Hand-over note after the visit to the integrator

They fit out neutral-buoyancy tanks and have one site in hand, where suited crews rehearse satellite servicing. They need a six-axis underwater positioning leg on its own pallet: a manipulator arm that carries a robot's body to the work and holds it there. We build one a year.

**Work**
- Payload 11 kg in water, with up to 270 N m of working moment at the tool face. The integrator trims the body and the arm to float with foam.
- Every joint turns at 5°/s.
- The tool face reaches at least 1.6 m out from the centre of the base, all round. The arm must also work close in.
- On a stop or loss of power it holds still by itself, with 1,100 N on the tool face at full reach.
- In dry checks it holds up its own weight and the payload.

**Site**
- Treated fresh water, 8 m deep, IP68. A leak must be reported before it does harm.
- The console gives 48 V for the drives and 28 V for the controls. Low-pressure air is at the tank side.
- The pallet stands in a cradle bay of 1.4 x 2.4 m, which has catches for 3 kN hold-down clamps along both sides.
- It is craned in. The target is 290 kg, pallet included.

**Interfaces**
- Tool face to ISO 9409-1-100-6-M8.
- Three spare M24 x 1.5 underwater connectors at the tool end, for the payload.
- Handholds of the crews' usual dog-bone section, 32 x 19 mm, with 40 mm of hand room. Each takes a 500 N pull anywhere.

**Service**
The integrator's own staff look after it at the tank. Any one joint must come off with hand tools, without opening its neighbours' drives.

Our shop mills, turns, grinds, cuts and bends sheet, welds, prints and paints. Outside suppliers cast, forge, extrude, mould, anodise, harden, and assemble electronics.

The designer's answer:

## What the load asks of each joint

I fix the lengths first, because every torque follows from them. From the first pitch axis to the tool face the arm measures 459 + 603 + 762 = 1,824 mm when straight.

Driving in water, axis 2 needs 110 N x 1.824 m + 270 N m = 471 N m. Axis 1 needs the same when the load comes from the side. Holding on the brakes is far harder:

- Axes 1 and 2: 1,100 N x 1.824 m = 2,006 N m.
- Axis 3: 1,100 N x 1.365 m = 1,502 N m.
- Axes 4 and 5: 1,100 N x 0.762 m = 838 N m.

In the dry, I estimate that weight and payload ask 1,390 N m of axis 2 and 778 N m of axis 3. So the brakes size the gears, and the dry check sizes two of the motors.

## A bent link to reach close in

The axes run roll, pitch, pitch, roll, pitch, roll: three to place the wrist and three to aim the tool. Pitches swing ±90° and rolls turn ±180°.

A straight link of 459 mm between the two lower pitches would let the elbow fold by only 90°, and the wrist would stay 758 mm from axis 2. A link with a right-angled corner, 288 mm up and 357 mm out, has the same length between axes but shifts the range by 39°. The elbow now folds by 129° one way and the wrist comes in to 476 mm. It folds only 51° the other way, which the base roll makes good.

## Two joint modules, two gear sizes

All rolls share one kind of housing and all pitches another, so six joints need two designs. Each has a frameless motor, a 160:1 strain-wave gear, a spring-applied brake and a hollow shaft. A planetary gear with 3 arcmin of play would let the tool move 1.6 mm at full reach from one joint alone.

With a gear efficiency of 0.75:

- Axes 4, 5 and 6 take the size 50 gear, a 4.3 N m motor and an 8 N m brake. They drive 4.3 x 160 x 0.75 = 516 N m and hold 8 x 160 = 1,280 N m.
- Axes 2 and 3 take size 58, 12.8 N m and 14 N m. They drive 1,536 N m and hold 2,240 N m.
- Axis 1 lifts nothing, so it pairs the heavy gear and brake with the light motor.

On axis 3 the small set would be sure of only 1,280 of the 1,502 N m. The large set at the wrist would only add mass. At 5°/s the motors turn at 133 rpm.

## Bearings for a long lever

Each roll runs on one crossed roller bearing, 180 x 206 x 13 mm. Rated at 50 kN on a 96.5 mm radius, it bears 4.8 kN m of tilt. The first roll sees 1,100 N x 2.24 m = 2.5 kN m.

A pitch joint held from one side would put 2.0 kN m on a bearing good for 27 kN x 0.0915 m = 2.5 kN m. I use a fork instead. Its bearings stand 261 mm apart and share the moment as 7.7 kN each, against 27 and 20 kN. The four-point bearing on the motor's side takes all thrust, and the other floats.

## Seams that open with four screws

A bolted flange needs a whole ring of screws, with room for a key at each. I join the modules with V-bands of four segments and four M6 screws. At 7.5 kN a screw, on greased 15° flanges, the clamp force is π x 7.5 / tan(15° + 6.8°) = 59 kN. The seam then stays shut to 59 x 0.115 / 2 = 3.4 kN m. The worst seam, under axis 2, sees 1,100 N x 1.99 m = 2.2 kN m. Six dowels clock each seam, one of them out of step so that it closes one way only.

## Dry inside, with air

Flooded motors would put brakes and encoders in the water, and oil filling could foul a tank full of people. The modules stay dry, with air 0.2 bar above the water at the base. The head stands about 2.2 m higher, so it sees 0.42 bar. Without air the seals would hold back 0.8 bar of water. Rotary seals have two lips back to back, and sensing tape lies in two bores of every joint module. The bent link and the head have none.

## One cable outside, one inside

The payload needs its connectors at the tool end, so the supply comes in there too. The umbilical is 17 mm thick and the joints' own trunk 7.5 mm. Side by side they would fill 24.5 of the 25.3 mm bore, with no room to twist. The umbilical therefore climbs outside through four loops, with slack at the pitch joints and on the floor under the base. The trunk runs from the head down through the hollow shafts, board to board, with a plug at every seam but the one below the bent link.

## How a single leg is made

There is no series to pay for tooling, so most pieces are turned or milled from 6061-T6, with 7075-T6 for motor shafts and loaded threads. Two shapes are sand-cast in A356: the drum, whose 5 mm wall lies behind narrower end rings, and the bent link. Welding the link from tube would soften it beside the seams. The bands are hardened 420 stainless with ground flanks.

The pallet is welded from 6 x 4 inch I-beams and a channel, and stays open at the rear. At worst the arm leans out sideways at about 50° to the floor, with the load 2.66 m from the foot of the far beam. That lifts the near side with 1.1 x 2.66 / 1.09 = 2.7 kN, of which the clamp near the column takes about 2.3 kN.

## Building and servicing

A roll's drive is finished on the bench and lowered into its shell. A pitch's is built up in its fork, the gear from one side and the brake from the other. Each module is then leak-tested. The first roll is screwed to the base plate from below. A hoist adds the rest, each module with its O-ring already on its spigot: plug in the trunk, lower the module, draw up the band. To take a joint out, its bands and trunk plugs are undone and the umbilical is freed from its loops. The first roll also has to be unscrewed from under the lifted pallet. For that, the pallet stands on two trestles with the arm hoisted off; nobody reaches under it on the hook. We supply the trestles with the leg, 0.7 m high, 1.3 m wide and good for 200 kg each. They go under the front beam and the rearmost cross beam, clear of the screws.

## Check against the brief

The model that follows doesn't have the trestles, nor the tapes, lids and wiring that I still call for, and they hold up its release.

- **Payload and moment:** met by calculation at axes 2 to 6: 1,536 against at most 471 N m at axes 2 and 3, and 516 against 110 x 0.762 + 270 = 354 N m at the others. Axis 1 is to be tested: 516 against 471 N m leaves only 45 for the friction of seal and bearing and the drag of the water.
- **Speed 5°/s:** not shown. Whether the motors reach 133 rpm under load on 48 V, less the umbilical's drop, has to be worked out from their windings' data.
- **Reach 1.6 m:** met, 1.82 m. Close work: met, wrist to 476 mm.
- **Holding 1,100 N:** met by calculation, 2,240 against 2,006 N m at the tightest joints.
- **Dry holding:** to be tested; 1,536 N m against the estimated 1,390.
- **8 m, IP68 and leak warning:** to be tested, but the warning is missed in the bent link and the head. Both need tape, plugged to that of the module below. Neither has a round bore along its wall, so where the tape must run to lie at the low point in any pose has to be worked out.
- **Supply at 48 and 28 V:** to be tested; the boards are drawn without their components.
- **Cradle bay:** met, 1.26 x 2.09 m over the shut clamps. Clamp force: met by calculation, 2.3 of 3 kN; the fit on the catches is to be tested.
- **Mass 290 kg:** met by calculation as drawn; the lids, tapes and wiring still to come must stay within the 19 kg left. The budget allowed 130 kg for the leg, which comes to about 172, because of the shared housings; with the head at 19.5 and the pallet at 79.5 that makes 271 kg. This is why the pallet has no raised deck, which the brief doesn't ask for: with its walls it would weigh 60 kg and bring the whole to 331. So light a pallet must be clamped down for dry checks. The four lifting rings bear 1 t each, but craning needs more: a pose that balances between them and keeps the arm clear of the slings must be found.
- **Tool face:** met, with six M8 on a 100 mm circle, a 63 mm pilot and an 8 mm dowel hole. **Spare connectors:** missed; three are fitted beside the umbilical's, but nothing is wired to them inside. They must be wired to the umbilical's; whether its 12 poles are enough has to be worked out.
- **Handholds:** met, with 48 mm of room at the link and 51 mm elsewhere. The longest rail is stressed to 60 MPa and a post's neck to about 46, where 6061-T6 yields at 240 or more.
- **Service by hand tools:** missed at axes 2 to 6. Every joint comes off at its seams, but the rolls are open at the top and the drums at the neck. Taking off pitch 2 or 5 bares the board of the roll below it, taking off roll 4 or 6 bares the gear of the pitch joint below, and taking off pitch 3 opens the drum of pitch 2 through the hollow link. Lids with the trunk's sockets and holes for the air in them must close rolls 1 and 4, drums 3 and 5 and the link's upper end; their room and their weight on axis 2 have to be worked out.

Weak spots: a heavy brake slips only at 14 x 160 / 0.75 = 2,987 N m, which puts 3.3 kN m on a seam good for 3.4, so the flanks must be greased, and a band's clamp force measured before release. It is also past the gear's peak of 2,392 N m, as a light brake's 8 x 160 / 0.75 = 1,707 N m is past the small gear's 1,534; the gears' maker must be asked whether they survive that. The leg displaces only about 120 litres, so it needs much foam, and it has no seats for it; where they go, clear of the joints, is still to be settled with the integrator. The umbilical's slack must be tried at the ends of all ranges. The gears' short pilots are turned to their mates, so those pieces stay in sets.

design.py (build123d, millimetres) builds the pieces and their assembly, and ends with product, the parts list, where each made piece names the folder of its shop programs. Its other words: bodies: what moves as one, the first standing still; joins: how the copies of a body hold; joints: a tree, each at 0 in the pose drawn; flexible: thin and springy; couples: gears, screws, belts and cables; cables: drawn only; order: each copy with the way it comes from, and how far; show: about six seconds of the product at work; stands: false if it is held, hung or bolted down; mounted: what a wall, door or bench holds; yearly: how many are made in a year; spec: the ratings, loads, sizes and flows of such a product; drives: what moves each axis; tools: tool points with their payload; tolerances: datums, sizes and fits that matter, by piece. Part 1 of 4:

FILE: design.py
"""Six-axis underwater positioning leg on its pallet: roll, pitch, pitch, roll, pitch, roll."""
import math
from collections import defaultdict
from functools import cache
from typing import NamedTuple

from build123d import *


# ---------------------------------------------------------------- skeleton
POSE = {1: 0, 2: -53, 3: 72, 4: 0, 5: -75, 6: 22.5}
SWING = {1: 180, 2: 90, 3: 90, 4: 180, 5: 90, 6: 180}  # each way
SPEED, PAYLOAD = 5, 11  # degrees a second, kg
BRAKED_LOAD = 1100  # N at the tool face: 2.0 kN m about axes 1 and 2, 2.2 across the seam between them, and 2.5 across the first roll's bearing
ROLL_L = 305  # roll module, seam to seam
YOKE_SEAM, NECK_SEAM = 165, 133  # from a pitch axis to the yoke's seam and to the neck's
LINK_LOW, LINK_HIGH = 155, 192  # from the elbow's corner to its seams

# ---------------------------------------------------------------- fits and seals
FIT, SLIP, PRESS = 0.02, 0.06, 0.015  # a side: at sliding seats, off the spigots of seams and covers, and tight round a bearing that is pressed in
GEAR_FIT = 0.005  # a side, at a gear's short pilots, each fine-turned to its mate
PILOT_FIT = 0.025  # a side, 200 H7/g6, for a carrier in its shell and a hub in its drum. With the short pilots and 0.02 for a drum's line boring, a cup lies within 0.03 of its spline's centre (root of the squares)
NIP = 0.3  # a clamp stands off its seat by more than the scatter of what it clamps
EDGE = 0.5  # lead-in on turned edges, and the break on cut edges that a hand meets
CORD, GLAND_W, GLAND_DEPTH = 2.5, 3.15, 2  # O-rings, squeezed by a fifth
SEAL_LEAD, LEAD_TURNED, LEAD_MILLED = 0.9, 20, 30  # at each bore that an O-ring enters, standing 0.5 proud: the cone's width, and its angle to the axis
PITCHES = {3: 0.5, 4: 0.7, 5: 0.8, 6: 1, 8: 1.25, 10: 1.5, 12: 1.75, 24: 1.5, 170: 1.5}
CLEARANCE = {3: 3.4, 4: 4.5, 5: 5.5, 6: 6.6, 8: 9, 10: 11, 12: 13.5}  # ISO 273, medium
# Size: bore as fitted, and as bought. A ring on a spigot is stretched by 2% and one in a bore's groove is 1% too large, so that each stays on its groove's floor.
O_RINGS = {24: (24, 24), 40: (40, 39), 126: (126, 123), 180: (180, 176), 183: (183, 185), 196: (196, 192), 199: (199, 201), 202: (202, 198), 225: (224.6, 220)}
BONDED_SEALS = {6: (6.7, 11, 1), 10: (10.7, 16, 1.5)}
DRILL_POINT = 118
DOWEL_TIGHT, DOWEL_FREE = -0.03, 0.03
DOWEL_WIDE, DOWEL_ZONE = 0.07, 0.03  # dowels far apart, at a motor plate and an output hub: the sockets' play covers the zones in which the holes of both pieces lie about their pilots

# ---------------------------------------------------------------- module seam: two ridges in a V-band, pilot 200 H7, six dowels that clock it
RIDGE_R, ROOT_R, RIDGE_T, FLANK, BAND_ROOM = 117.5, 112.5, 4, 15, 10
PILOT_R, LIP_R, LIP_L = 100, 94, 9
SEAM_DOWEL_R, SEAM_DOWEL, SEAM_DOWEL_L, SEAM_DOWEL_ANGLES = 106, 6, 12, (30, 90, 150, 210, 270, 320)  # the last is out of step, so a seam closes one way only
SEAM_DOWEL_FREE = 0.2  # covers 0.03 of error in each part's holes and 10 K between the modules. The pilot centres a seam, friction holds the driven torque, and the dowels back it up
BAND_R, BAND_W, BAND_PLAY, BAND_GAP = 121, 19.05, 0.5, 3
LUG_T, LUG_HIGH, LUG_LOW = 11, 137, 132.5  # the low lugs pass between the cheeks
BAND_BOLT_R = 126.5  # each screw is drawn up to 7.5 kN, the flanks greased with waterproof PTFE paste; at a friction of 0.12 the band clamps with 59 kN, and the seam stays shut to 3.4 kN m

# ---------------------------------------------------------------- drive, along its axis from the gear's face
RATIO, EFFICIENCY = 160, 0.75  # the motor turns at 133 rpm
GEAR_SEAT, SHIELD_R, SHIELD_BOLT_R, SPLINE_BOLTS, CUP_BOLTS = 22, 83.5, 75, 12, 8
SPLINE_SPIGOT_R, SPLINE_SPIGOT_L = 67.5, 3  # of the light circular spline; the heavy one is centred by its rim
GENERATOR_HUB_R, GENERATOR_END = 28, 26
COLLAR_T, WEB_T, WEB_STEP = 16, 14, 2  # the hub's web steps back from the cup's diaphragm
CUP_DOWELS, CUP_DOWEL, CUP_DOWEL_L, CUP_DOWEL_IN, CUP_DOWEL_SET = 4, 8, 32, 6, 10
GEAR_PLATE_BACK, CAN_FLANGE = 34, 50
RELIEF_R, RELIEF_HOLE = 72, 18  # between the flange's screws, to save weight
FLANGE_DOWEL_R, FLANGE_DOWEL_ANGLES = 73.5, (15, 105, 195, 255)  # in place of four reliefs: they carry a slipping brake's 2990 N m at 130 MPa in their holes; the last is out of step
SPLINE_PLATE_R, SPLINE_PLATE_T, SPLINE_PLATE_SUNK = 99.5, 16, 8.5
STATOR_R, STATOR_BORE_R, STACK_Z, STACK_END, WINDING_L, STATOR_RIM = 57.5, 43.5, 47.5, 72.5, 6.5, 2.8
ROTOR_R, ROTOR_BORE_R, ROTOR_OVER = 42.9, 36, 2
MOTOR_BEARING, END_FLOAT = (50, 65, 7), 0.15  # bore, outside, width
FRONT_BEARING_Z, REAR_BEARING_Z, BEARING_LIP_R = 31, 83, 30.3
SHAFT_R, SHAFT_BORE_R, SHAFT_NOSE, SHAFT_REAR, SHAFT_SHOULDER_R = 20, 15.25, 5.7, 153, 27.3
CIRCLIP_R, CIRCLIP_T, CIRCLIP_SLOT = 18.75, 1.75, 1.85  # DIN 471, 40
KEY_W, KEY_L, KEY_DEPTH, KEY_Z = 5, 16, 3, (13, 110)  # DIN 6885 A, small for the shaft's thin wall
BRAKE_Z, BRAKE_R, BRAKE_L, BRAKE_FLANGE, BRAKE_DISC, BRAKE_HUB_R, BRAKE_HUB_L = 94, 48, 48, 5, 14, 26, 22
BRAKE_BOLT_R, BRAKE_BOLT_ANGLE = 42, 15
MOTOR_RING_Z, MOTOR_RING_R, OUTPUT_RING_R, RING_BORE_R, MOTOR_RING_T, OUTPUT_RING_T = 145, 32, 25.5, 19, 8, 6
READER_L, READER_H, READER_T, READER_BOLTS, READER_GAP = 30, 13, 8, 22, 0.3
READER_PEG, READER_PEG_L, READER_PEGS = 3, 2, 10
SENSOR_Z, SENSOR_T, SENSOR_R = 154, 6, 59.5
RIM_R, RIM_T, RIM_LIP = 50, 8, 2  # the motor's housing ends in a rim that centres the sensor plate
ENCODER_BEARING, ENCODER_HUB_R, ENCODER_HUB_T = (35, 44, 5), 22.5, 6
OUTPUT_RING_Z = SENSOR_Z + SENSOR_T + (READER_T - OUTPUT_RING_T) / 2
MAGNET, MAGNET_R, MAGNET_ANGLE = (2, 1), 20, 90  # it leaves about 1 mT at the encoder's reader
LIMIT_BEYOND = 7  # degrees from the end of a range to its Hall switch, which trips 5 degrees before the magnet is under it
STANDOFF_R, STANDOFF_ANGLES, STANDOFF_L, STANDOFF_STUD = 55, (22.5, 109, 202.5, 286), 15, 12
CAP_POST_ANGLES, CAP_POST_L, CAP_POST_NOTCH = (0, 45, 90, 180, 225, 270), 100, 9.5
BOARD_Z, BOARD_T, BOARD_R, BOARD_BORE_R = SENSOR_Z + SENSOR_T + STANDOFF_L, 1.6, 61, 17
TRUNK_ANGLE, LEAD_ANGLE, NOTCH_R, NOTCH_W = 137, 315, 47.5, {137: 26, 315: 34}  # ways for the cables
PHASE_ANGLE, BRAKE_LEAD_ANGLE, HALL_ANGLE, LEAD_HOLE_R, LEAD_HOLE = 303, 310, 327, 51, 8.5
# Micro-Fit 3.0 in two rows, each kind of lead with its own number of ways: piece, ways in a row, angle, radius, turn
HEADERS = {"trunk in": ("Trunk", 7, 67.5, 46, 180), "trunk out": ("Trunk", 7, 202.5, 46, 180), "motor": ("Motor", 6, 255, 39, 0), "sensors": ("Sensor", 5, 15, 39, 0),
           "probes": ("Probe", 2, 84, 34.5, 180)}
PIN_PITCH, HEADER_ENDS, HEADER_W, HEADER_H, PLUG_H = 3, 3.65, 7.4, 9.9, 17.6
WIRE_TUBE_D, WIRE_TUBE_WALL, WIRE_TUBE_END = 28.575, 1.65, BOARD_Z + 4
GLUE_GAP = 0.025  # a side
MAIN_BEARING, DRUM_BEARING, CHEEK_BEARING = (180, 206, 13), (170, 196, 13), (228.6, 247.65, 9.525)  # thin section: crossed rollers, four-point, radial
ROLLER = 4.5
MAIN_SEAL, DRUM_SEAL, OUTER_SEAL, INNER_SEAL = (194, 208, 8), (184, 208, 8), (228.6, 242, 5), (228.6, 249, 5)
ROLL_LAND_R, SEAT_R, RACE_R = MAIN_SEAL[0] / 2, MAIN_BEARING[0] / 2, MAIN_BEARING[1] / 2
LAND_R, DRUM_SEAT_R, DRUM_RACE_R = DRUM_SEAL[0] / 2, DRUM_BEARING[0] / 2, DRUM_BEARING[1] / 2
PROBE_W, PROBE_T, PROBE_LEAD_D, PROBE_LEAD_R, PROBE_LEAD_ANGLE = 5, 0.5, 2, 8.5, 120  # leak probes: tape all round a bore, so that it lies at the low point in any pose
SHOULDER = 4  # behind a ring of these bearings


class Drive(NamedTuple):
    """One kind of drive: a cup set and its motor. From the stack's rear end back, all are alike."""
    title: str
    size: int  # the gear's pitch circle, in tenths of an inch
    spline_r: float
    spline_w: float
    spline_bolt: int
    spline_bolt_r: float
    cup_l: float
    boss_r: float
    boss_t: float
    bore_r: float
    cup_bolt_r: float
    stack: float
    face: float  # of the gear
    gear_torque: tuple  # N m: at 2000 rpm, the most that may last at low speed, peak
    motor_torque: tuple  # N m: all day, and at the board's 11 A
    brake_torque: float  # N m. The joint holds RATIO times this; driven back, the gear's friction adds to it, and it slips at that over EFFICIENCY
    window: tuple  # for the trunk, in a pitch module's hub: y, diameter, y of the trunk in the neck and on the axis

    @property
    def ahead(self):
        """A longer stack moves the motor's front end by so much."""
        return STACK_END - STACK_Z - self.stack

    @property
    def web_face(self):
        return self.face - self.cup_l

    @property
    def gear(self):
        """The drive whose gear this one has."""
        return HEAVY if self.size == HEAVY.size else LIGHT

    @property
    def motor(self):
        return HEAVY if self.stack == HEAVY.stack else LIGHT

    @property
    def teeth_d(self):
        return 2.54 * self.size

    def name(self, piece):
        return f"{self.title} {piece.lower()}" if self.title else piece


LIGHT = Drive("", size=50, spline_r=85, spline_w=22, spline_bolt=8, spline_bolt_r=75, cup_l=33, boss_r=40, boss_t=10, bore_r=20, cup_bolt_r=30, stack=25, face=0,
              gear_torque=(688, 1096, 1534), motor_torque=(4.3, 12), brake_torque=8, window=(-52, 44, -52, -52))
HEAVY = Drive("Heavy", size=58, spline_r=97.5, spline_w=25, spline_bolt=10, spline_bolt_r=87.5, cup_l=38, boss_r=46, boss_t=11.6, bore_r=23, cup_bolt_r=35, stack=80, face=-62,
              gear_torque=(969, 1573, 2392), motor_torque=(12.8, 18.75), brake_torque=14, window=(-96, 32, -80, -108))
BASE = HEAVY._replace(title="Base", stack=LIGHT.stack, face=HEAVY.face - HEAVY.ahead, motor_torque=LIGHT.motor_torque)  # it lifts nothing, but holds the whole braked load
SIZES = {1: BASE, 2: HEAVY, 3: HEAVY, 4: LIGHT, 5: LIGHT, 6: LIGHT}

# ---------------------------------------------------------------- roll module, from its lower seam
SHELL_R, SHELL_WALL_R, SHELL_BAND_R, SHELL_RIB_R = 117.5, 113.5, 109, 105
GLAND_Z, SHELL_Z, GLAND_SUNK = 11, 23, 0.1
ROLL_BEARING_Z, ROLL_DRIVE_Z, ROLL_LAND_TOP, ROLL_CONE_TOP, GLAND_SEAL_Z = 44, 82, 21, 31, 37  # the gland's O-ring lies clear of its spigot's root, which bends
ROLL_BEARING_TOP = ROLL_BEARING_Z + MAIN_BEARING[2]
HUB_BORE_R, HUB_BOLT_R, HUB_BOLTS, HUB_POCKET = 77, 85, 12, 7  # base fixing 12 x M10
HUB_WALL_R, HUB_NECK_R = 91, 83
CLAMP_RING_T, CLAMP_BOLT_R, CLAMP_SCREWS, GLAND_BOLT_R, GLAND_SCREWS = 6, 83.5, 24, 110.7, 24  # braked, the bearing pulls on both rings with 83 N a mm
CARRIER_Z, RADIAL_Z, RADIAL_SCREWS, CARRIER_L, CARRIER_SEALS = 92, 105, 12, 24, (97, 112.5)
CARRIER_LEAD, CARRIER_STOP = (0.7, 2.5), (1.8, 4)
TOOTH_W, TOOTH_L, TOOTH_PLAY, PULL_R, PULL_ANGLE = 12, 8, 0.3, 92, 7.5  # a carrier's tooth, and its three threads for lifting rods and a puller
DRAIN, DRAIN_Z, DRAINS = 3, 24.5, 4
DOG_D, DOG_L, DOG_SEAT, DOG_SCREW_L = 5.5, 4.3, 7.5, 20  # ISO 4028, M8
SHELL_PORT_Z, SHELL_PORT_D, SHELL_PORT_DEPTH, SHELL_PORT_THREAD = 248, 55, 4.5, 24
LOOP_Z, LOOP_ANGLE, SPARE_HOLE_ANGLE = (184, 58), 22, -45
LOOP_W, LOOP_T, LOOP_R, LOOP_TIP, LOOP_BEND, LOOP_END = 19.05, 3.175, 20, 164, 5, 9

# ---------------------------------------------------------------- pitch module, from its axis
CHEEK_R, CHEEK_IN, CHEEK_OUT, CHEEK_EDGE = 133.5, 135, 161, 1.2
YOKE_BASE, YOKE_SIDE_R, YOKE_BEVEL, YOKE_U_DROP = YOKE_SEAM - BAND_ROOM, 600, 31, 7
CRADLE_R, CRADLE_WIDE_R, YOKE_FLOOR = 120, 125.2, 149
DRUM_R, DRUM_END, NECK_R, DRUM_BLEND = 118, 134, 115, 8
DRUM_WALL, DRUM_RING, DRUM_SHOULDER_R, NECK_CORE, NECK_RING = 5, (-111.5, 100), DRUM_RACE_R - SHOULDER, (110, 98), 116
DRUM_SUNK, DRUM_SUNK_R, DRUM_PROBE_Y, DRUM_PROBE_GAP = 2.5, 115, 80, 80  # the hub's seat in the drum's end; the probe's gap at the neck, in degrees
PITCH_DRIVE_Y, DRUM_BEARING_Y, DRUM_SEAL_Y, TRUNNION_SEAL_Y = 46, 106, DRUM_END - DRUM_SEAL[2], 138.5
NUT_R, NUT_L, NUT_RELIEF, NUT_HOLE, NUT_HOLE_L = 92, 16, (1.2, 2.5), 4, 6
NUT_LEAF, NUT_SLIT, NUT_SLIT_X, NUT_HOLE_ANGLES = 4, 1.2, 78, (45, 90, 135, 225, 270, 315)
RETAINER_T, RETAINER_SLOT, RETAINER_DEEP, RETAINER_GAP = 2, 2.15, 2, 16
COVER_R, COVER_T, COVER_BOLT_R, COVER_BOLTS = CHEEK_BEARING[0] / 2, 3, 107, 8
COVER_GAP, COVER_DEEP, COVER_SKIN, COVER_POCKET_R = 1.2, 12, 4, 86
COVER_RIM_T, COLLAR_R, COLLAR_GAP = 1, 112, 0.2  # the hub's seal land runs on as a collar under the cover's rim
COVER_MARK, COVER_MARK_X, COVER_MARK_Y = 2, (-25, 0), (18, 13)
CHEEK_LIP = CHEEK_OUT - COVER_T
CHEEK_SHOULDER = CHEEK_LIP - OUTER_SEAL[2]
INNER_SEAL_Y, CHEEK_LEAD = 140.5, (1.6, 2.8)  # the land runs 2 or more past each lip: 0.65 of scatter and 0.65 under the braked load use 1.3
VENT, VENT_Y, VENT_GROOVE = 2.4, 143.85, (0.5, 2.5, 4.5)  # deep, wide at the floor and at the land
GUTTER_R, GUTTER_Y = 99, (148, 137)  # in the hub's bore, under the vents
HUB_DOWEL, HUB_DOWEL_L, HUB_DOWELS, HUB_TIP, HUB_CONE_T = 8, 20, 4, 10, 5
MOTOR_DOWEL_R, MOTOR_DOWEL_ANGLES = 108, (15, 202.5, 292.5)  # and one in the corner that the wire port leaves free
PORT_AT, PORT_R, PORT_T, PORT_BORE_R, PORT_BOLT_R, PORT_BOSS_R, PORT_BOSS_H = 56, 35, 4, 22, 29, 11, 7
MOTOR_PLATE_R, MOTOR_PLATE_T, MOTOR_PLATE_CORNER, MOTOR_BOLT_R, MOTOR_BOLT_LOW = 118, 22, 12, 104, 62
MOTOR_BOLT_HEAD, MOTOR_BOLT_SUNK, HUB_BOLT_SUNK, PORT_L = 11, 7, 8.5, 8
CAP_R, CAP_BORE_R, CAP_END_T, CAP_ROUND, CAP_FOOT_R, CAP_FOOT_T = 69, 65, 5, 4, 73, 4
CAP_WALL, CAP_SEAL = 2.5, 5
WIRE_PORT_R, CHANNEL_W, CHANNEL_FLOOR, TRUNNION_HOLE, TRUNNION_HOLE_Y = 133, 25, 142, 16, 152
WIRE_HOLE, WIRE_HOLE_FROM, WIRE_HOLE_TO = 25, (-46, 45, -164), (-97, 150, -93)  # the trunk goes through with its plug on
FACE_SEAL_R, FACE_SEAL_W, FACE_SEAL_BLEND, FACE_CORD, FACE_GLAND_W, FACE_GLAND_DEPTH = 96, 35, 12, 2, 2.7, 1.5

# ---------------------------------------------------------------- the trunk's socket at a seam, from the module's axis and the face that it hangs on
BRACKET_T, BRACKET_W, BRACKET_X, BRACKET_FOOT, BRACKET_LEG, BRACKET_BOLT = 1.52, 46, 42, 18, 34, (52, 17)
SOCKET_DROP, SOCKET_BACK, SOCKET_EAR, SOCKET_PLAY = 24, 9, 2.1, 0.15
TAG_T, TAG_L, TAG_BARREL = 0.8, 14, 4.5

# ---------------------------------------------------------------- elbow and head
LINK_R, LINK_CROTCH, LINK_POST, LINK_PAD, LINK_LOOP = 115, 25, 116, 112, 45
LINK_WALL, LINK_CORE_R, LINK_FLANGE_L, LINK_SEAT_R = 5, 96, 16, 25
HEAD_X, HEAD_Y, HEAD_Z, HEAD_EDGE = 298, 288, 292, 1.5
HEAD_WALL, HEAD_CORNER, HEAD_END_WALL = 17, 42, 8
HEAD_RING_R, HEAD_RING_Z, HEAD_RING_L, HEAD_RING_BOLT_R, HEAD_NOTCH, HEAD_NOTCH_Z = 130, 12, 32, 123, 14, 22
HEAD_COVER_R, HEAD_COVER_T, HEAD_COVER_BOLT_R = 136, 6, 126
PANEL_T, PANEL_MARGIN, PANEL_BOLTS, PANEL_SEAL_MARGIN = 7.94, 9, 5, 14
TOOL_BOLT_R, TOOL_BOLTS, TOOL_PILOT, TOOL_PILOT_L, TOOL_DOWEL = 50, 6, 63, 6, 8  # ISO 9409-1-100-6-M8, on the face that looks away from the leg
FITTING_AT, FITTING_D, FITTING_L, FITTING_THREAD, FITTING_STUD = (35, 48), 36, 52, 24, 22

# ---------------------------------------------------------------- pallet: 6 x 4 inch beams
BEAM_H, BEAM_W, BEAM_FLANGE, BEAM_WEB, BEAM_ROOT, COPE = 152.4, 101.6, 7.4, 4.8, 7.6, 16
STOCK_ROUND = 0.8  # on the corners of the extruded sections
SIDE_X, SIDE_FRONT, SIDE_REAR, CROSS_Y = 545, -358, 1735, (-168, 168, 1137, 1560)
CROSS_HOLE, CROSS_HOLE_X, CROSS_HOLE_Y = 9, (315, 465), 20
FRONT_W, FRONT_WALL, FRONT_HOLE, FRONT_HOLE_X, FRONT_HOLE_PAIR = 88.9, 6.35, 57, (-395, -175, 45), 76
PLATE_X, PLATE_Y, PLATE_T, PLATE_CORNER, PLATE_EDGE = 442, 420, 38.1, 19, 3
PLATE_SUNK, PLATE_BOSS_R, PLATE_BOSS_T, PLATE_BOLT_X, PLATE_BOLT_Y = 25, 112, 12, (-180, -60, 60, 180), 140
PLATE_RELIEF = 0.3  # under the base hub's ridge, so that it bears only on the well's floor, where its screws pull
RAIL_W, RAIL_H, RAIL_GROOVE, RAIL_GROOVE_DEPTH, RAIL_OVER = 32, 19, 10, 6, 15  # the dog-bone section of an orbiter's handrail
POST_R, POST_NECK_R, POST_CONE, POST_H, POST_BOLT_R, POST_FOOT = 24, 7, 36, 51, 15, 9
FRONT_RAIL_X, FRONT_RAIL_Y, SIDE_RAIL_Y = 445, -314, (37, 612)
EYE_Y, EYE_SPAN, EYE_H, EYE_WIRE, EYE_PIVOT, EYE_RAISED = (-45, 1650), 44, 42, 9, 8, (-1, -45)
CLAMP_Y, CLAMP_Z, CLAMP_BOLTS = (-215, 1470), 70, 36
PLATE_Z = BEAM_H + PLATE_T
UMBILICAL_D, UMBILICAL_PLUG_L, SPLICE_D, SPLICE_L = 17, 85, 27, 64
SLACK_X, SLACK_R, UMBILICAL_PLUG_X = (-305, 390), 90, -245  # the umbilical's slack lies on the floor under the base plate, between two bends
TRUNK_D, EARTH_D = 7.5, 2.2  # the trunk: ten cores of 0.75 mm2 (1.5 across, ETFE) and four of 0.25, loose in a braided sleeve

UP, DOWN = (Align.CENTER, Align.CENTER, Align.MIN), (Align.CENTER, Align.CENTER, Align.MAX)
FLIP = Rot(180, 0, 0)


# ================================================================ sketches and features that the pieces share
def sin(degrees):
    return math.sin(math.radians(degrees))


def cos(degrees):
    return math.cos(math.radians(degrees))


def tan(degrees):
    return math.tan(math.radians(degrees))


def polar(r, angle, z=0):
    return Vector(r * cos(angle), r * sin(angle), z)


def facing(at, way, x=None):
    """A place whose z axis points that way."""
    return Plane(at, x_dir=x, z_dir=way).location


def bolt_circle(r, count, z=0, start=0, down=False):
    return [Rot(0, 0, start + k * 360 / count) * Pos(r, 0, z) * (FLIP if down else Pos()) for k in range(count)]


def radial(r, angle, z):
    return facing(polar(r, angle, z), polar(1, angle), (0, 0, 1))


def section(outline, edge=EDGE):
    """Half section of a turned piece from corners (r, z). Outer corners get a lead-in; a third number is another chamfer, or a radius if negative."""
    corners = [Vector(p[0], p[1]) for p in outline]
    sense = sum(a.cross(b).Z for a, b in zip(corners, corners[1:] + corners[:1]))
    with BuildSketch(mode=Mode.PRIVATE) as sketch:
        Polygon(*(corners if sense > 0 else corners[::-1]), align=None)
        for k, at in enumerate(corners):
            come, go = at - corners[k - 1], corners[(k + 1) % len(corners)] - at
            outer = come.normalized().cross(go.normalized()).Z * math.copysign(1, sense) > 0.99 and at.X > 0
            size = outline[k][2] if len(outline[k]) > 2 else edge * outer
            if size:
                corner = sketch.vertices().sort_by_distance(at)[0]
                chamfer(corner, size) if size > 0 else fillet(corner, -size)
    return Plane.XZ * sketch.sketch


def spigot(r, z0, z1, seal_z=None, play=SLIP):
    """Corners of a spigot for a bore of radius r, with its O-ring groove."""
    mid, half = (z0 + z1) / 2 if seal_z is None else seal_z, math.copysign(GLAND_W / 2, z1 - z0)
    return [(r - play, z0), (r - play, mid - half, 0), (r - GLAND_DEPTH, mid - half), (r - GLAND_DEPTH, mid + half), (r - play, mid + half, 0), (r - play, z1)]


def bore_gland(r, z, way=1):
    """Corners of an O-ring groove in a bore of radius r, met in that way along z."""
    half = way * GLAND_W / 2
    return [(r, z - half, 0), (r + GLAND_DEPTH, z - half), (r + GLAND_DEPTH, z + half), (r, z + half, 0)]


def seal_lead(r, z, way, angle=LEAD_TURNED):
    """Corners of an O-ring's lead-in, from the face z into a bore of radius r, which runs that way along z."""
    return [(r + SEAL_LEAD, z, 0), (r, z + way * SEAL_LEAD / tan(angle), 0)]


def ridge_t(r):
    return RIDGE_T + (RIDGE_R - r) * tan(FLANK)


def flipped(outline, z):
    return [(p[0], z - p[1], *p[2:]) for p in outline[::-1]]


RIDGE = [(RIDGE_R, 0), (RIDGE_R, RIDGE_T), (ROOT_R, ridge_t(ROOT_R)), (ROOT_R, BAND_ROOM, 0)]
MALE_SEAM = [*spigot(PILOT_R, -LIP_L, 0), *RIDGE]


class Holes(NamedTuple):
    """Holes of one size. Each place lies on the face, with z pointing out of it."""
    at: list
    d: float
    depth: float
    kind: str = "drill"  # or "tap", "ream", "flat" (with a flat floor)
    blind: bool = False
    head: tuple = (0, 0)  # counterbore: diameter, depth
    sink: float = 0  # diameter of a 90 degree countersink
    sealed: bool = False  # it has an O-ring's lead-in

    @property
    def pilot(self):
        """Diameter and full depth of the drilled hole."""
        if self.kind == "tap":
            return round(self.d - PITCHES[self.d] + 0.001, 1), self.depth + 2 * PITCHES[self.d]
        return (math.floor(10 * self.d - 1) / 10, self.depth + 0.7) if self.kind == "ream" else (self.d, self.depth)


def clear(at, m, depth, head=(0, 0), sunk=None):
    """Clearance holes; sunk: how far a countersunk head (ISO 10642) lies under the face."""
    return Holes(at, CLEARANCE[m], depth, head=head, sink=0 if sunk is None else 2.24 * m + 2 * sunk)


def tapped(at, m, depth, blind=True):
    return Holes(at, m, depth, "tap", blind)


def dowelled(at, d, depth, fit):
    return Holes(at, d + fit, depth, "ream", True)


@cache
def hole_room(holes):
    r, (pilot, deep), (head, seat) = holes.d / 2, holes.pilot, holes.head
    mouth = [(head / 2, 0), (head / 2, -seat), (r, -seat)] if head else [(holes.sink / 2, 0), (r, r - holes.sink / 2)] if holes.sink else [(r, 0)]
    if holes.sealed:
        mouth = seal_lead(r, 0, -1, LEAD_MILLED)
    floor = [(0, -holes.depth)]
    if holes.blind:
        floor = [(pilot / 2, -holes.depth), (pilot / 2, -deep), (0, -deep - pilot / 2 / tan(DRILL_POINT / 2))]
    with BuildPart(mode=Mode.PRIVATE) as room:
        revolve(section(list(dict.fromkeys([(0, 0), *mouth, (r, -holes.depth), *floor])), 0), Axis.Z)
    return room.part


def drill(patterns):
    """Cuts the hole patterns into the part that is being built."""
    for holes in patterns:
        room = hole_room(holes._replace(at=None))
        with Locations(*holes.at):
            add(room, mode=Mode.SUBTRACT)


def turned(outline, holes=(), edge=EDGE):
    with BuildPart(mode=Mode.PRIVATE) as piece:
        revolve(section(outline, edge), Axis.Z)
        drill(holes)
    return piece.part


def ring(inner, outer, z0, z1):
    return [(inner, z0), (outer, z0), (outer, z1), (inner, z1)]


SEAM_DOWEL_AT = [Pos(polar(SEAM_DOWEL_R, angle)) for angle in SEAM_DOWEL_ANGLES]


def within(frame, places):
    return [frame * at for at in places]


def at_z(z, places):
    return within(Pos(0, 0, z), places)


def seam_dowels(seam):
    """The dowels' holes in a seam's male face; the piece lies on the seam's +z side."""
    return dowelled([seam * at * FLIP for at in SEAM_DOWEL_AT], SEAM_DOWEL, SEAM_DOWEL_L / 2, DOWEL_TIGHT)


def seam_sockets(seam):
    """The same in a face that looks along the seam's +z."""
    return dowelled(within(seam, SEAM_DOWEL_AT), SEAM_DOWEL, SEAM_DOWEL_L / 2 + 0.4, SEAM_DOWEL_FREE)


# ================================================================ the drives
SHIELD_AT = bolt_circle(SHIELD_BOLT_R, SPLINE_BOLTS, down=True)
BRAKE_AT = bolt_circle(BRAKE_BOLT_R, 3, start=BRAKE_BOLT_ANGLE)
STANDOFF_AT, CAP_POST_AT = ([Rot(0, 0, a) * Pos(STANDOFF_R, 0) for a in angles] for angles in (STANDOFF_ANGLES, CAP_POST_ANGLES))
FLANGE_DOWEL_AT = [Pos(polar(FLANGE_DOWEL_R, a, GEAR_PLATE_BACK)) for a in FLANGE_DOWEL_ANGLES]
RELIEF_AT = [Pos(polar(RELIEF_R, a)) * FLIP for a in range(180 // SPLINE_BOLTS, 360, 360 // SPLINE_BOLTS) if a not in FLANGE_DOWEL_ANGLES]
SENSOR_BACK, BOARD_TOP, RIM_Z, RIM_TOP = SENSOR_Z + SENSOR_T, BOARD_Z + BOARD_T, SENSOR_Z - RIM_T, SENSOR_Z + RIM_LIP
STATOR_SEAT_R, MOTOR_RACE_R, CAN_R = STATOR_R + GLUE_GAP, MOTOR_BEARING[1] / 2, 62
MOTOR_READER_AT = Rot(0, 0, LEAD_ANGLE) * Pos(MOTOR_RING_R + READER_GAP, 0, SENSOR_Z) * FLIP
OUTPUT_READER_AT = Rot(0, 0, LEAD_ANGLE) * Pos(OUTPUT_RING_R + READER_GAP, 0, SENSOR_BACK)
READER_BOLT_AT, READER_PEG_AT = ([Pos(READER_H / 2, y) for y in (-span / 2, span / 2)] for span in (READER_BOLTS, READER_PEGS))
NOTCH_ROUND = 5


def spline_bolts(drive):
    return bolt_circle(drive.spline_bolt_r, SPLINE_BOLTS, start=0 if drive is LIGHT else 180 / SPLINE_BOLTS, down=True)


def cup_bolts(drive, z):
    return bolt_circle(drive.cup_bolt_r, CUP_BOLTS, z)


def cup_dowels(drive, z):
    return bolt_circle(drive.boss_r - CUP_DOWEL_IN, CUP_DOWELS, z, 180 / CUP_BOLTS)


def cup_holes(drive, z, depth, face=Pos()):
    """Through the cup's boss or a hub's web: for the screws, and for the dowels that carry the torque."""
    return [clear([at * face for at in cup_bolts(drive, z)], 12, depth), Holes([at * face for at in cup_dowels(drive, z)], CUP_DOWEL + DOWEL_FREE, depth + 1, "ream")]


def keys(drive):
    return [radial(SHAFT_R - KEY_DEPTH, 90, z) for z in (drive.face + KEY_Z[0], KEY_Z[1])]


def shifted(outline, z):
    return [(p[0], p[1] + z, *p[2:]) for p in outline]


# The motor's front shield: a pilot for the stator's bore, and the front bearing's seat
SHIELD_FRONT = GENERATOR_END + 2
SHIELD = [(STATOR_SEAT_R - GEAR_FIT, GEAR_PLATE_BACK), (STATOR_SEAT_R - GEAR_FIT, FRONT_BEARING_Z + MOTOR_BEARING[2]), (MOTOR_RACE_R, FRONT_BEARING_Z + MOTOR_BEARING[2]),
          (MOTOR_RACE_R, FRONT_BEARING_Z), (BEARING_LIP_R, FRONT_BEARING_Z), (BEARING_LIP_R, SHIELD_FRONT)]
SPLINE_SEAT = [*SHIELD, (SPLINE_SPIGOT_R + GEAR_FIT, SHIELD_FRONT), (SPLINE_SPIGOT_R + GEAR_FIT, GEAR_SEAT)]
GEAR_PLATE = [(SHIELD_R, GEAR_SEAT), (SHIELD_R, GEAR_PLATE_BACK), *SPLINE_SEAT]
FLANGE_SOCKETS = Holes(FLANGE_DOWEL_AT, HUB_DOWEL + DOWEL_FREE, SPLINE_PLATE_T + 1, "ream")
GEAR_PLATE_HOLES = [clear(bolt_circle(SHIELD_BOLT_R, SPLINE_BOLTS, GEAR_PLATE_BACK), 8, GEAR_PLATE_BACK - GEAR_SEAT), FLANGE_SOCKETS._replace(depth=GEAR_PLATE_BACK - GEAR_SEAT + 1)]

# The heavy gear's plate is wider than the yoke's bore. It comes in from the cover's side, centres on the shield and holds it in.
END_SHIELD = [(CAN_R, SHIELD_FRONT), (CAN_R, GEAR_PLATE_BACK), *SHIELD]
SPLINE_PLATE_FACE, HEAVY_PILOT_R, GENERATOR_ROOM_R = GEAR_PLATE_BACK - SPLINE_PLATE_T, HEAVY.spline_r + GEAR_FIT, 66
HEAVY_SEAT = [(GENERATOR_ROOM_R, SPLINE_PLATE_FACE + 2), (SHIELD_BOLT_R, SPLINE_PLATE_FACE + 2), (SHIELD_BOLT_R, SPLINE_PLATE_FACE), (HEAVY_PILOT_R, SPLINE_PLATE_FACE)]
SPLINE_PLATE = [(HEAVY_PILOT_R, SPLINE_PLATE_FACE - 4), (SPLINE_PLATE_R, SPLINE_PLATE_FACE - 4), (SPLINE_PLATE_R, GEAR_PLATE_BACK), (CAN_R + GEAR_FIT, GEAR_PLATE_BACK), (CAN_R + GEAR_FIT, SHIELD_FRONT),
                (CAN_R - 3, SHIELD_FRONT), (CAN_R - 3, GENERATOR_END - 1), (GENERATOR_ROOM_R, GENERATOR_END - 1), *HEAVY_SEAT]
SPLINE_PLATE_HOLES = [clear(at_z(SPLINE_PLATE_FACE, SHIELD_AT), 8, SPLINE_PLATE_T, (14, SPLINE_PLATE_SUNK)), tapped(at_z(SPLINE_PLATE_FACE, spline_bolts(HEAVY)), HEAVY.spline_bolt, SPLINE_PLATE_T, False),
                      FLANGE_SOCKETS]

# Neither O-ring of a carrier crosses the dogs' holes: the lower one lies in the shell and takes the carrier's lead-in, the upper one stops short of them.
CARRIER_FRONT, CARRIER_SCREW_Z, CARRIER_SEAL_Z = CARRIER_Z - ROLL_DRIVE_Z, RADIAL_Z - ROLL_DRIVE_Z, CARRIER_SEALS[1] - ROLL_DRIVE_Z
TOOTH_R, TOOTH_TIP = PILOT_R - CARRIER_LEAD[0], CARRIER_FRONT - TOOTH_L
CARRIER_RIM = [(TOOTH_R, TOOTH_TIP, 0.3), (TOOTH_R, CARRIER_FRONT, 0), *spigot(PILOT_R, CARRIER_FRONT + CARRIER_LEAD[1], GEAR_PLATE_BACK, CARRIER_SEAL_Z, PILOT_FIT)]
GEAR_CARRIER = [(HUB_WALL_R + 5, CARRIER_FRONT), (HUB_WALL_R + 5, TOOTH_TIP), *CARRIER_RIM, *SPLINE_SEAT, (HUB_WALL_R - 2, GEAR_SEAT), (HUB_WALL_R - 2, GEAR_SEAT - 4)]
BASE_CARRIER = [(HEAVY_PILOT_R, TOOTH_TIP), *CARRIER_RIM, *SHIELD, (GENERATOR_ROOM_R, SHIELD_FRONT), *HEAVY_SEAT]
RADIAL_ANGLES = [k * 360 / RADIAL_SCREWS for k in range(RADIAL_SCREWS)]
GEAR_CARRIER_HOLES = [Holes([radial(PILOT_R, a, CARRIER_SCREW_Z) for a in RADIAL_ANGLES], DOG_D + 0.1, 6.5, blind=True, sink=DOG_SEAT)]
PULL_HOLES = tapped(bolt_circle(PULL_R, 3, GEAR_PLATE_BACK, PULL_ANGLE), 6, 9)


def motor_room(drive):
    """The inside of a motor's housing: rear bearing, room for the windings, the stator's shoulder and seat."""
    lip = REAR_BEARING_Z + MOTOR_BEARING[2] + END_FLOAT
    return [(BEARING_LIP_R, BRAKE_Z), (BEARING_LIP_R, lip), (MOTOR_RACE_R, lip), (MOTOR_RACE_R, REAR_BEARING_Z), (STATOR_R - 1.7, REAR_BEARING_Z), (STATOR_R - 1.7, STACK_END),
            (STATOR_SEAT_R, STACK_END), (STATOR_SEAT_R, GEAR_PLATE_BACK + drive.ahead), (SHIELD_R, GEAR_PLATE_BACK + drive.ahead)]


def flange_holes(drive, relieved_to):
    front = GEAR_PLATE_BACK + drive.ahead
    return [tapped(at_z(front, SHIELD_AT), 8, CAN_FLANGE - GEAR_PLATE_BACK + 2 * PITCHES[8]), Holes(at_z(front, RELIEF_AT), RELIEF_HOLE, relieved_to - front),
            dowelled([at * FLIP for at in at_z(drive.ahead, FLANGE_DOWEL_AT)], HUB_DOWEL, HUB_DOWEL_L / 2, DOWEL_TIGHT)]


def rim_notches():
    with BuildSketch(mode=Mode.PRIVATE) as notches:
        for angle, wide in NOTCH_W.items():
            with Locations(Rot(0, 0, angle) * Pos(RIM_R - 3 * NOTCH_ROUND, 0)):
                Rectangle(30, wide, align=(Align.MIN, Align.CENTER))
        Circle(SENSOR_R - 0.5, mode=Mode.INTERSECT)
        fillet(notches.vertices(), NOTCH_ROUND)
    return notches.sketch


RIM = [(SENSOR_R + SLIP, RIM_TOP), (SENSOR_R + SLIP, SENSOR_Z), (RIM_R, SENSOR_Z), (RIM_R, RIM_Z), (SENSOR_R, RIM_Z)]
RIM_HOLES, CAP_POST_HOLES = (tapped(at_z(SENSOR_Z, places), 4, RIM_T, False) for places in (STANDOFF_AT, CAP_POST_AT))
REAR_HOLES = [tapped(at_z(BRAKE_Z, BRAKE_AT), 5, BRAKE_Z - REAR_BEARING_Z, False), Holes([Pos(polar(LEAD_HOLE_R, a, BRAKE_Z)) for a in (PHASE_ANGLE, HALL_ANGLE)], LEAD_HOLE, BRAKE_Z - REAR_BEARING_Z)]
MOTOR_CAN = [(CAN_R, CAN_FLANGE), (CAN_R, RIM_TOP), *RIM, (SENSOR_R, BRAKE_Z), *motor_room(LIGHT), (SHIELD_R, CAN_FLANGE)]
ROTOR_END, JOURNAL_R, TUBE_R, TUBE_BORE_R = STACK_END + ROTOR_OVER, MOTOR_BEARING[0] / 2, WIRE_TUBE_D / 2, WIRE_TUBE_D / 2 - WIRE_TUBE_WALL


def shaft_section(drive):
    r, hub, rotor, bearing = SHAFT_R - 0.01, ROTOR_BORE_R - GLUE_GAP, STACK_Z - ROTOR_OVER, FRONT_BEARING_Z + MOTOR_BEARING[2]
    nose = [(SHAFT_BORE_R, -SHAFT_NOSE), (r, -SHAFT_NOSE), (r, -CIRCLIP_SLOT, 0), (CIRCLIP_R, -CIRCLIP_SLOT), (CIRCLIP_R, 0), (r, 0, 0)]
    front = [(r, GENERATOR_END), (JOURNAL_R, GENERATOR_END), (JOURNAL_R, bearing), (SHAFT_SHOULDER_R, bearing), (SHAFT_SHOULDER_R, rotor), (hub, rotor)]
    return [*shifted(nose, drive.face), *shifted(front, drive.ahead), (hub, ROTOR_END), (ROTOR_BORE_R + 2, ROTOR_END), (ROTOR_BORE_R + 2, ROTOR_END + 2.5), (SHAFT_SHOULDER_R, ROTOR_END + 2.5),
            (SHAFT_SHOULDER_R, REAR_BEARING_Z), (JOURNAL_R, REAR_BEARING_Z), (JOURNAL_R, BRAKE_Z + BRAKE_FLANGE), (r, BRAKE_Z + BRAKE_FLANGE), (r, MOTOR_RING_Z),
            (RING_BORE_R - GLUE_GAP, MOTOR_RING_Z), (RING_BORE_R - GLUE_GAP, SHAFT_REAR), (SHAFT_BORE_R, SHAFT_REAR)]


def collar_section(drive):
    """From the cup's face. The collar lies inside the cup as the nut of its screws, and its pilot centres the cup on the hub. The trunk enters by a rounded mouth."""
    pilot, socket, top = drive.bore_r - GEAR_FIT, TUBE_R + 2 * GLUE_GAP, drive.boss_t + COLLAR_T
    return [(TUBE_BORE_R, -WEB_T, -3), (pilot, -WEB_T, 1), (pilot, drive.boss_t), (drive.boss_r, drive.boss_t), (drive.boss_r, top), (socket, top), (socket, 0), (TUBE_BORE_R, 0)]


def collar_holes(drive):
    return [tapped([at * FLIP for at in cup_bolts(drive, drive.boss_t)], 12, COLLAR_T, False), dowelled([at * FLIP for at in cup_dowels(drive, drive.boss_t)], CUP_DOWEL, CUP_DOWEL_SET, DOWEL_TIGHT)]


def tube_section(drive):
    return ring(TUBE_BORE_R, TUBE_R, drive.web_face, WIRE_TUBE_END)


ENCODER_BEARING_Z, ENCODER_RACE_R, ENCODER_FLANGE_Z = SENSOR_BACK - ENCODER_BEARING[2], ENCODER_BEARING[1] / 2 - PRESS, OUTPUT_RING_Z + OUTPUT_RING_T
SENSOR_PLATE = [*ring(ENCODER_RACE_R - 1.2, SENSOR_R, SENSOR_Z, SENSOR_BACK)[:3], (ENCODER_RACE_R, SENSOR_BACK), (ENCODER_RACE_R, ENCODER_BEARING_Z), (ENCODER_RACE_R - 1.2, ENCODER_BEARING_Z, 0)]
READER_SEATS = (OUTPUT_READER_AT, MOTOR_READER_AT * Pos(0, 0, -SENSOR_T) * FLIP)
SENSOR_PLATE_HOLES = [clear(at_z(SENSOR_BACK, STANDOFF_AT), 4, SENSOR_T), tapped([seat * at for seat in READER_SEATS for at in READER_BOLT_AT], 3, SENSOR_T, False),
                      Holes([seat * at for seat in READER_SEATS for at in READER_PEG_AT], READER_PEG + DOWEL_FREE, SENSOR_T + 1, "ream")]

ENCODER_HUB_TOP = ENCODER_FLANGE_Z + ENCODER_HUB_T
ENCODER_HUB = [(TUBE_R + SLIP, ENCODER_BEARING_Z), (ENCODER_BEARING[0] / 2, ENCODER_BEARING_Z), (ENCODER_BEARING[0] / 2, SENSOR_BACK), (RING_BORE_R - FIT, SENSOR_BACK), (RING_BORE_R - FIT, ENCODER_FLANGE_Z),
               (ENCODER_HUB_R, ENCODER_FLANGE_Z), (ENCODER_HUB_R, ENCODER_HUB_TOP), (TUBE_R + SLIP, ENCODER_HUB_TOP)]
MAGNET_AT, GRUB_L = Pos(polar(MAGNET_R, MAGNET_ANGLE, ENCODER_HUB_TOP)), 6
GRUB_AT = radial(ENCODER_HUB_R, MAGNET_ANGLE + 180, ENCODER_FLANGE_Z + ENCODER_HUB_T / 2)
ENCODER_HUB_HOLES = [Holes([MAGNET_AT], MAGNET[0] + 4 * GLUE_GAP, MAGNET[1], "flat"), tapped([GRUB_AT], 3, ENCODER_HUB_R - TUBE_R + 0.2, False)]


def make_gear_plate():
    return turned(GEAR_PLATE, GEAR_PLATE_HOLES)


def make_end_shield():
    return turned(END_SHIELD)


def make_spline_plate():
    return turned(SPLINE_PLATE, SPLINE_PLATE_HOLES)


def carrier(outline, holes):
    """The gear plate of a roll module. Its tooth drops into the shell's keyway before the O-rings grip, and so clocks it.
    Between the O-rings, the dogs of the shell's twelve screws centre it, against a dial gauge, and take its torque in shear."""
    with BuildPart() as plate:
        revolve(section(outline), Axis.Z)
        with BuildSketch(Plane.XY.offset(TOOTH_TIP)):
            Circle(PILOT_R)
            Rectangle(PILOT_R + 1, TOOTH_W, align=(Align.MIN, Align.CENTER), mode=Mode.SUBTRACT)
        extrude(amount=TOOTH_L, mode=Mode.SUBTRACT)
        drill([*holes, *GEAR_CARRIER_HOLES, PULL_HOLES])
    return plate.part


def make_gear_carrier():
    return carrier(GEAR_CARRIER, GEAR_PLATE_HOLES)


def make_base_carrier():
    return carrier(BASE_CARRIER, SPLINE_PLATE_HOLES)


def make_motor_can():
    with BuildPart() as can:
        revolve(section(MOTOR_CAN), Axis.Z)
        extrude(Pos(0, 0, RIM_Z) * rim_notches(), RIM_T, mode=Mode.SUBTRACT)
        drill([*flange_holes(LIGHT, CAN_FLANGE), *REAR_HOLES, RIM_HOLES])
    return can.part


def motor_shaft(drive):
    with BuildPart() as shaft:
        revolve(section(shaft_section(drive)), Axis.Z)
        with BuildSketch(*[Plane(at) for at in keys(drive)]):
            SlotOverall(KEY_L, KEY_W)
        extrude(amount=KEY_DEPTH + 1, mode=Mode.SUBTRACT)
    return shaft.part


def make_motor_shaft():
    return motor_shaft(LIGHT)


def make_heavy_motor_shaft():
    return motor_shaft(HEAVY)


def make_base_motor_shaft():
    return motor_shaft(BASE)


def make_output_collar():
    return turned(collar_section(LIGHT), collar_holes(LIGHT))


def make_heavy_output_collar():
    return turned(collar_section(HEAVY), collar_holes(HEAVY))


def make_wire_tube():
    """Lines the motor shaft, and brings the joint's angle back to the output encoder."""
    return turned(tube_section(LIGHT), edge=0.3)


def make_heavy_wire_tube():
    return turned(tube_section(HEAVY), edge=0.3)


def make_base_wire_tube():
    return turned(tube_section(BASE), edge=0.3)


def make_encoder_hub():
    """Runs in a ball bearing of its own, so the wire tube only turns it. Its screw is tightened with the joint at zero (in a roll module, through the port), which sets the limits."""
    return turned(ENCODER_HUB, ENCODER_HUB_HOLES, 0.3)


def cable_notches():
    """In the sensor plate and the board: ways for the cables, and room for the cap's posts, which touch neither."""
    with BuildSketch(mode=Mode.PRIVATE) as notches:
        for angle, wide in NOTCH_W.items():
            with Locations(Rot(0, 0, angle) * Pos(NOTCH_R, 0)):
                RectangleRounded(30, wide, NOTCH_ROUND, align=(Align.MIN, Align.CENTER))
        with Locations(*[at * Pos(CAP_POST_NOTCH / 2, 0) for at in CAP_POST_AT]):
            SlotCenterToCenter(CAP_POST_NOTCH, CAP_POST_NOTCH)
    return notches.sketch


def make_sensor_plate():
    with BuildPart() as plate:
        revolve(section(SENSOR_PLATE), Axis.Z)
        extrude(Pos(0, 0, SENSOR_Z) * cable_notches(), SENSOR_T, mode=Mode.SUBTRACT)
        drill(SENSOR_PLATE_HOLES)
    return plate.part


def make_drive_board():
    with BuildPart() as board:
        with BuildSketch():
            Circle(BOARD_R)
            Circle(BOARD_BORE_R, mode=Mode.SUBTRACT)
            add(cable_notches(), mode=Mode.SUBTRACT)
            with Locations(*STANDOFF_AT):
                Circle(4.3 / 2, mode=Mode.SUBTRACT)
        extrude(amount=BOARD_T)
    return board.part


# ================================================================ roll module
# One crossed roller bearing carries each roll. It bears a static tilting moment of 4.8 kN m; axis 1 asks 1.4 in air, and 2.5 braked.
# Clamp ring and gland nip it, the gland shuts its split ring, which preloads it, and nothing is fitted.
BRACKET_BOLT_AT = [Pos(BRACKET_BOLT[0], y) * FLIP for y in (-BRACKET_BOLT[1], BRACKET_BOLT[1])]
BASE_BOLT_AT = bolt_circle(HUB_BOLT_R, HUB_BOLTS, -LIP_L, 15, True)
CLAMP_AT, GLAND_AT = bolt_circle(CLAMP_BOLT_R, CLAMP_SCREWS), bolt_circle(GLAND_BOLT_R, GLAND_SCREWS, down=True)
HUB_TOP, HUB_BOSS_STEP = ROLL_BEARING_TOP - NIP, 4


def roll_web(drive):
    """Both faces of a roll hub's web."""
    return ROLL_DRIVE_Z + drive.web_face, ROLL_DRIVE_Z + drive.web_face - WEB_T


def roll_hub_section(drive):
    """A cone leads the seal's lips from the bearing's shoulder up to their land."""
    face, back = roll_web(drive)
    inside = [(HUB_BORE_R, back), (HUB_BORE_R, -LIP_L)] if drive is BASE else [(HUB_NECK_R, back), (HUB_WALL_R, ROLL_LAND_TOP), (HUB_WALL_R, -LIP_L)]
    return [*MALE_SEAM, (ROLL_LAND_R, BAND_ROOM), (ROLL_LAND_R, ROLL_LAND_TOP), (SEAT_R + SHOULDER, ROLL_CONE_TOP), (SEAT_R + SHOULDER, ROLL_BEARING_Z), (SEAT_R, ROLL_BEARING_Z), (SEAT_R, HUB_TOP),
            (HUB_BORE_R, HUB_TOP), (HUB_BORE_R, face), (drive.bore_r, face, 1), (drive.bore_r, back), *inside]


def roll_hub_holes(drive):
    back = roll_web(drive)[1]
    return [tapped(at_z(HUB_TOP, CLAMP_AT), 5, 11.5), seam_dowels(Pos()), *cup_holes(drive, back, WEB_T, FLIP), tapped(at_z(back, BRACKET_BOLT_AT), 4, WEB_T - HUB_POCKET, False),
            *[tapped(BASE_BOLT_AT, 10, 17)] * (drive is BASE)]


def roll_hub_bore(drive):
    return HUB_BORE_R if drive is BASE else HUB_WALL_R


def roll_hub_drains(drive):
    """Square to the cone: what seeps past the seal runs to the probe in the hub before it can rise to the bearing. The lips pass clear of them."""
    slope = (ROLL_LAND_R - SEAT_R - SHOULDER) / (ROLL_CONE_TOP - ROLL_LAND_TOP)
    r = ROLL_LAND_R - slope * (DRAIN_Z - ROLL_LAND_TOP)
    return Holes([at * facing((r, 0, DRAIN_Z), (1, 0, slope)) for at in bolt_circle(0, DRAINS)], DRAIN, r - roll_hub_bore(drive) + DRAIN)


CLAMP_RING = ring(HUB_BORE_R, SEAT_R + SHOULDER, ROLL_BEARING_TOP, ROLL_BEARING_TOP + CLAMP_RING_T)
CLAMP_RING_HOLES = [clear(at_z(ROLL_BEARING_TOP + CLAMP_RING_T, CLAMP_AT), 5, CLAMP_RING_T, sunk=0)]
GLAND_RING = [(MAIN_SEAL[1] / 2, GLAND_Z), (SHELL_R, GLAND_Z), (SHELL_R, SHELL_Z - NIP), *spigot(RACE_R, SHELL_Z - NIP, ROLL_BEARING_Z, GLAND_SEAL_Z), (RACE_R - SHOULDER, ROLL_BEARING_Z),
              (RACE_R - SHOULDER, GLAND_Z + MAIN_SEAL[2]), (MAIN_SEAL[1] / 2, GLAND_Z + MAIN_SEAL[2])]
GLAND_RING_HOLES = [clear(at_z(GLAND_Z, GLAND_AT), 5, SHELL_Z - GLAND_Z, sunk=GLAND_SUNK)]


def rib(z, half, root, top):
    return [(root, z + half), (top, z + half, 0), (top, z - half, 0), (root, z - half)]


# Inside, the wall is relieved between its seats, but for a rib behind each loop's screws and a band behind the port's seat and thread
PORT_BAND, LOOP_RIB = rib(SHELL_PORT_Z, SHELL_PORT_D / 2 + 3, SHELL_WALL_R, SHELL_BAND_R), 5
SHELL_RELIEF, CARRIER_STOP_R = (CARRIER_Z - CARRIER_STOP[1], LOOP_Z[1] + LOOP_RIB), PILOT_R - CARRIER_STOP[0]
CARRIER_TOP, KEYWAY = CARRIER_Z + CARRIER_L, (TOOTH_R + TOOTH_PLAY, TOOTH_W + TOOTH_PLAY)
ROLL_SHELL = [*seal_lead(RACE_R, SHELL_Z, 1)[::-1], (SHELL_R, SHELL_Z), (SHELL_R, ROLL_L - BAND_ROOM), *flipped(RIDGE, ROLL_L), *seal_lead(PILOT_R, ROLL_L, -1), (PILOT_R, ROLL_L - 14, 0), (SHELL_WALL_R, ROLL_L - 14),
              *PORT_BAND[:2], *rib(SHELL_PORT_Z, SHELL_PORT_THREAD / 2 + 4, SHELL_BAND_R, SHELL_RIB_R), *PORT_BAND[2:], *rib(LOOP_Z[0], LOOP_RIB, SHELL_WALL_R, SHELL_RIB_R),
              (SHELL_WALL_R, CARRIER_TOP), *seal_lead(PILOT_R, CARRIER_TOP, -1, LEAD_MILLED), *bore_gland(PILOT_R, CARRIER_SEALS[0], -1), (PILOT_R, CARRIER_Z), (CARRIER_STOP_R, CARRIER_Z, 0),
              (CARRIER_STOP_R, SHELL_RELIEF[0], 0), (SHELL_WALL_R, SHELL_RELIEF[0]), (SHELL_WALL_R, SHELL_RELIEF[1]), (RACE_R - SHOULDER, SHELL_RELIEF[1], 0), (RACE_R - SHOULDER, ROLL_BEARING_TOP),
              (RACE_R, ROLL_BEARING_TOP)]
SHELL_PORT_AT = radial(SHELL_R - SHELL_PORT_DEPTH, -90, SHELL_PORT_Z)
PORT_GLAND_D = SHELL_PORT_THREAD + 2 * GLAND_W
SHELL_SOCKETS = seam_sockets(Pos(0, 0, ROLL_L))
ROLL_SHELL_HOLES = [tapped(at_z(SHELL_Z, GLAND_AT), 5, 9.5), tapped([radial(SHELL_R, a, RADIAL_Z) for a in RADIAL_ANGLES], 8, SHELL_R - PILOT_R + 0.1, False),
                    tapped([radial(SHELL_R, 180 + a, z) for a in (-LOOP_ANGLE, LOOP_ANGLE) for z in LOOP_Z] + [radial(SHELL_R, SPARE_HOLE_ANGLE, LOOP_Z[0])], 4, 8)]
SHELL_PORT_HOLES = [Holes([SHELL_PORT_AT * Pos(0, 0, SHELL_PORT_DEPTH)], SHELL_PORT_D, SHELL_PORT_DEPTH, "flat"), Holes([SHELL_PORT_AT], PORT_GLAND_D, GLAND_DEPTH, "flat"),
                    tapped([SHELL_PORT_AT], SHELL_PORT_THREAD, 10, False)]
PLUG_HEAD_T, PLUG_L, PLUG_RECESS_R, PLUG_RECESS, PLUG_RELIEF = 3.5, 9, 9, 2.5, 2.5
PORT_PLUG = [(0, -PLUG_L), (SHELL_PORT_THREAD / 2, -PLUG_L, 1), (SHELL_PORT_THREAD / 2, -PLUG_RELIEF, 0), (SHELL_PORT_THREAD / 2 - 1, -PLUG_RELIEF), (SHELL_PORT_THREAD / 2 - 1, 0),
             (SHELL_PORT_D / 2 - 0.8, 0), (SHELL_PORT_D / 2 - 0.8, PLUG_HEAD_T, 1.2), (PLUG_RECESS_R, PLUG_HEAD_T), (PLUG_RECESS_R, PLUG_HEAD_T - PLUG_RECESS), (0, PLUG_HEAD_T - PLUG_RECESS)]
PORT_PLUG_HOLES = [tapped([Pos(0, 0, PLUG_HEAD_T - PLUG_RECESS)], 6, PLUG_L + PLUG_HEAD_T - PLUG_RECESS, False), Holes(bolt_circle(19, 2, PLUG_HEAD_T), 3, 2, "flat")]


def roll_hub(drive):
    """The standing part of a roll module: seam, seal land, the bearing's seat, and the web that holds the gear's cup."""
    with BuildPart() as hub:
        revolve(section(roll_hub_section(drive)), Axis.Z)
        for boss, deep in ((drive.boss_r, WEB_STEP), (drive.boss_r + HUB_BOSS_STEP, HUB_POCKET)):
            with BuildSketch(Plane.XY.offset(roll_web(drive)[0])):
                Circle(HUB_BORE_R - 0.5)
                Circle(boss, mode=Mode.SUBTRACT)
            extrude(amount=-deep, mode=Mode.SUBTRACT)
        drill([*roll_hub_holes(drive), roll_hub_drains(drive)])
    return hub.part


def make_roll_hub():
    return roll_hub(LIGHT)


def make_base_hub():
    return roll_hub(BASE)
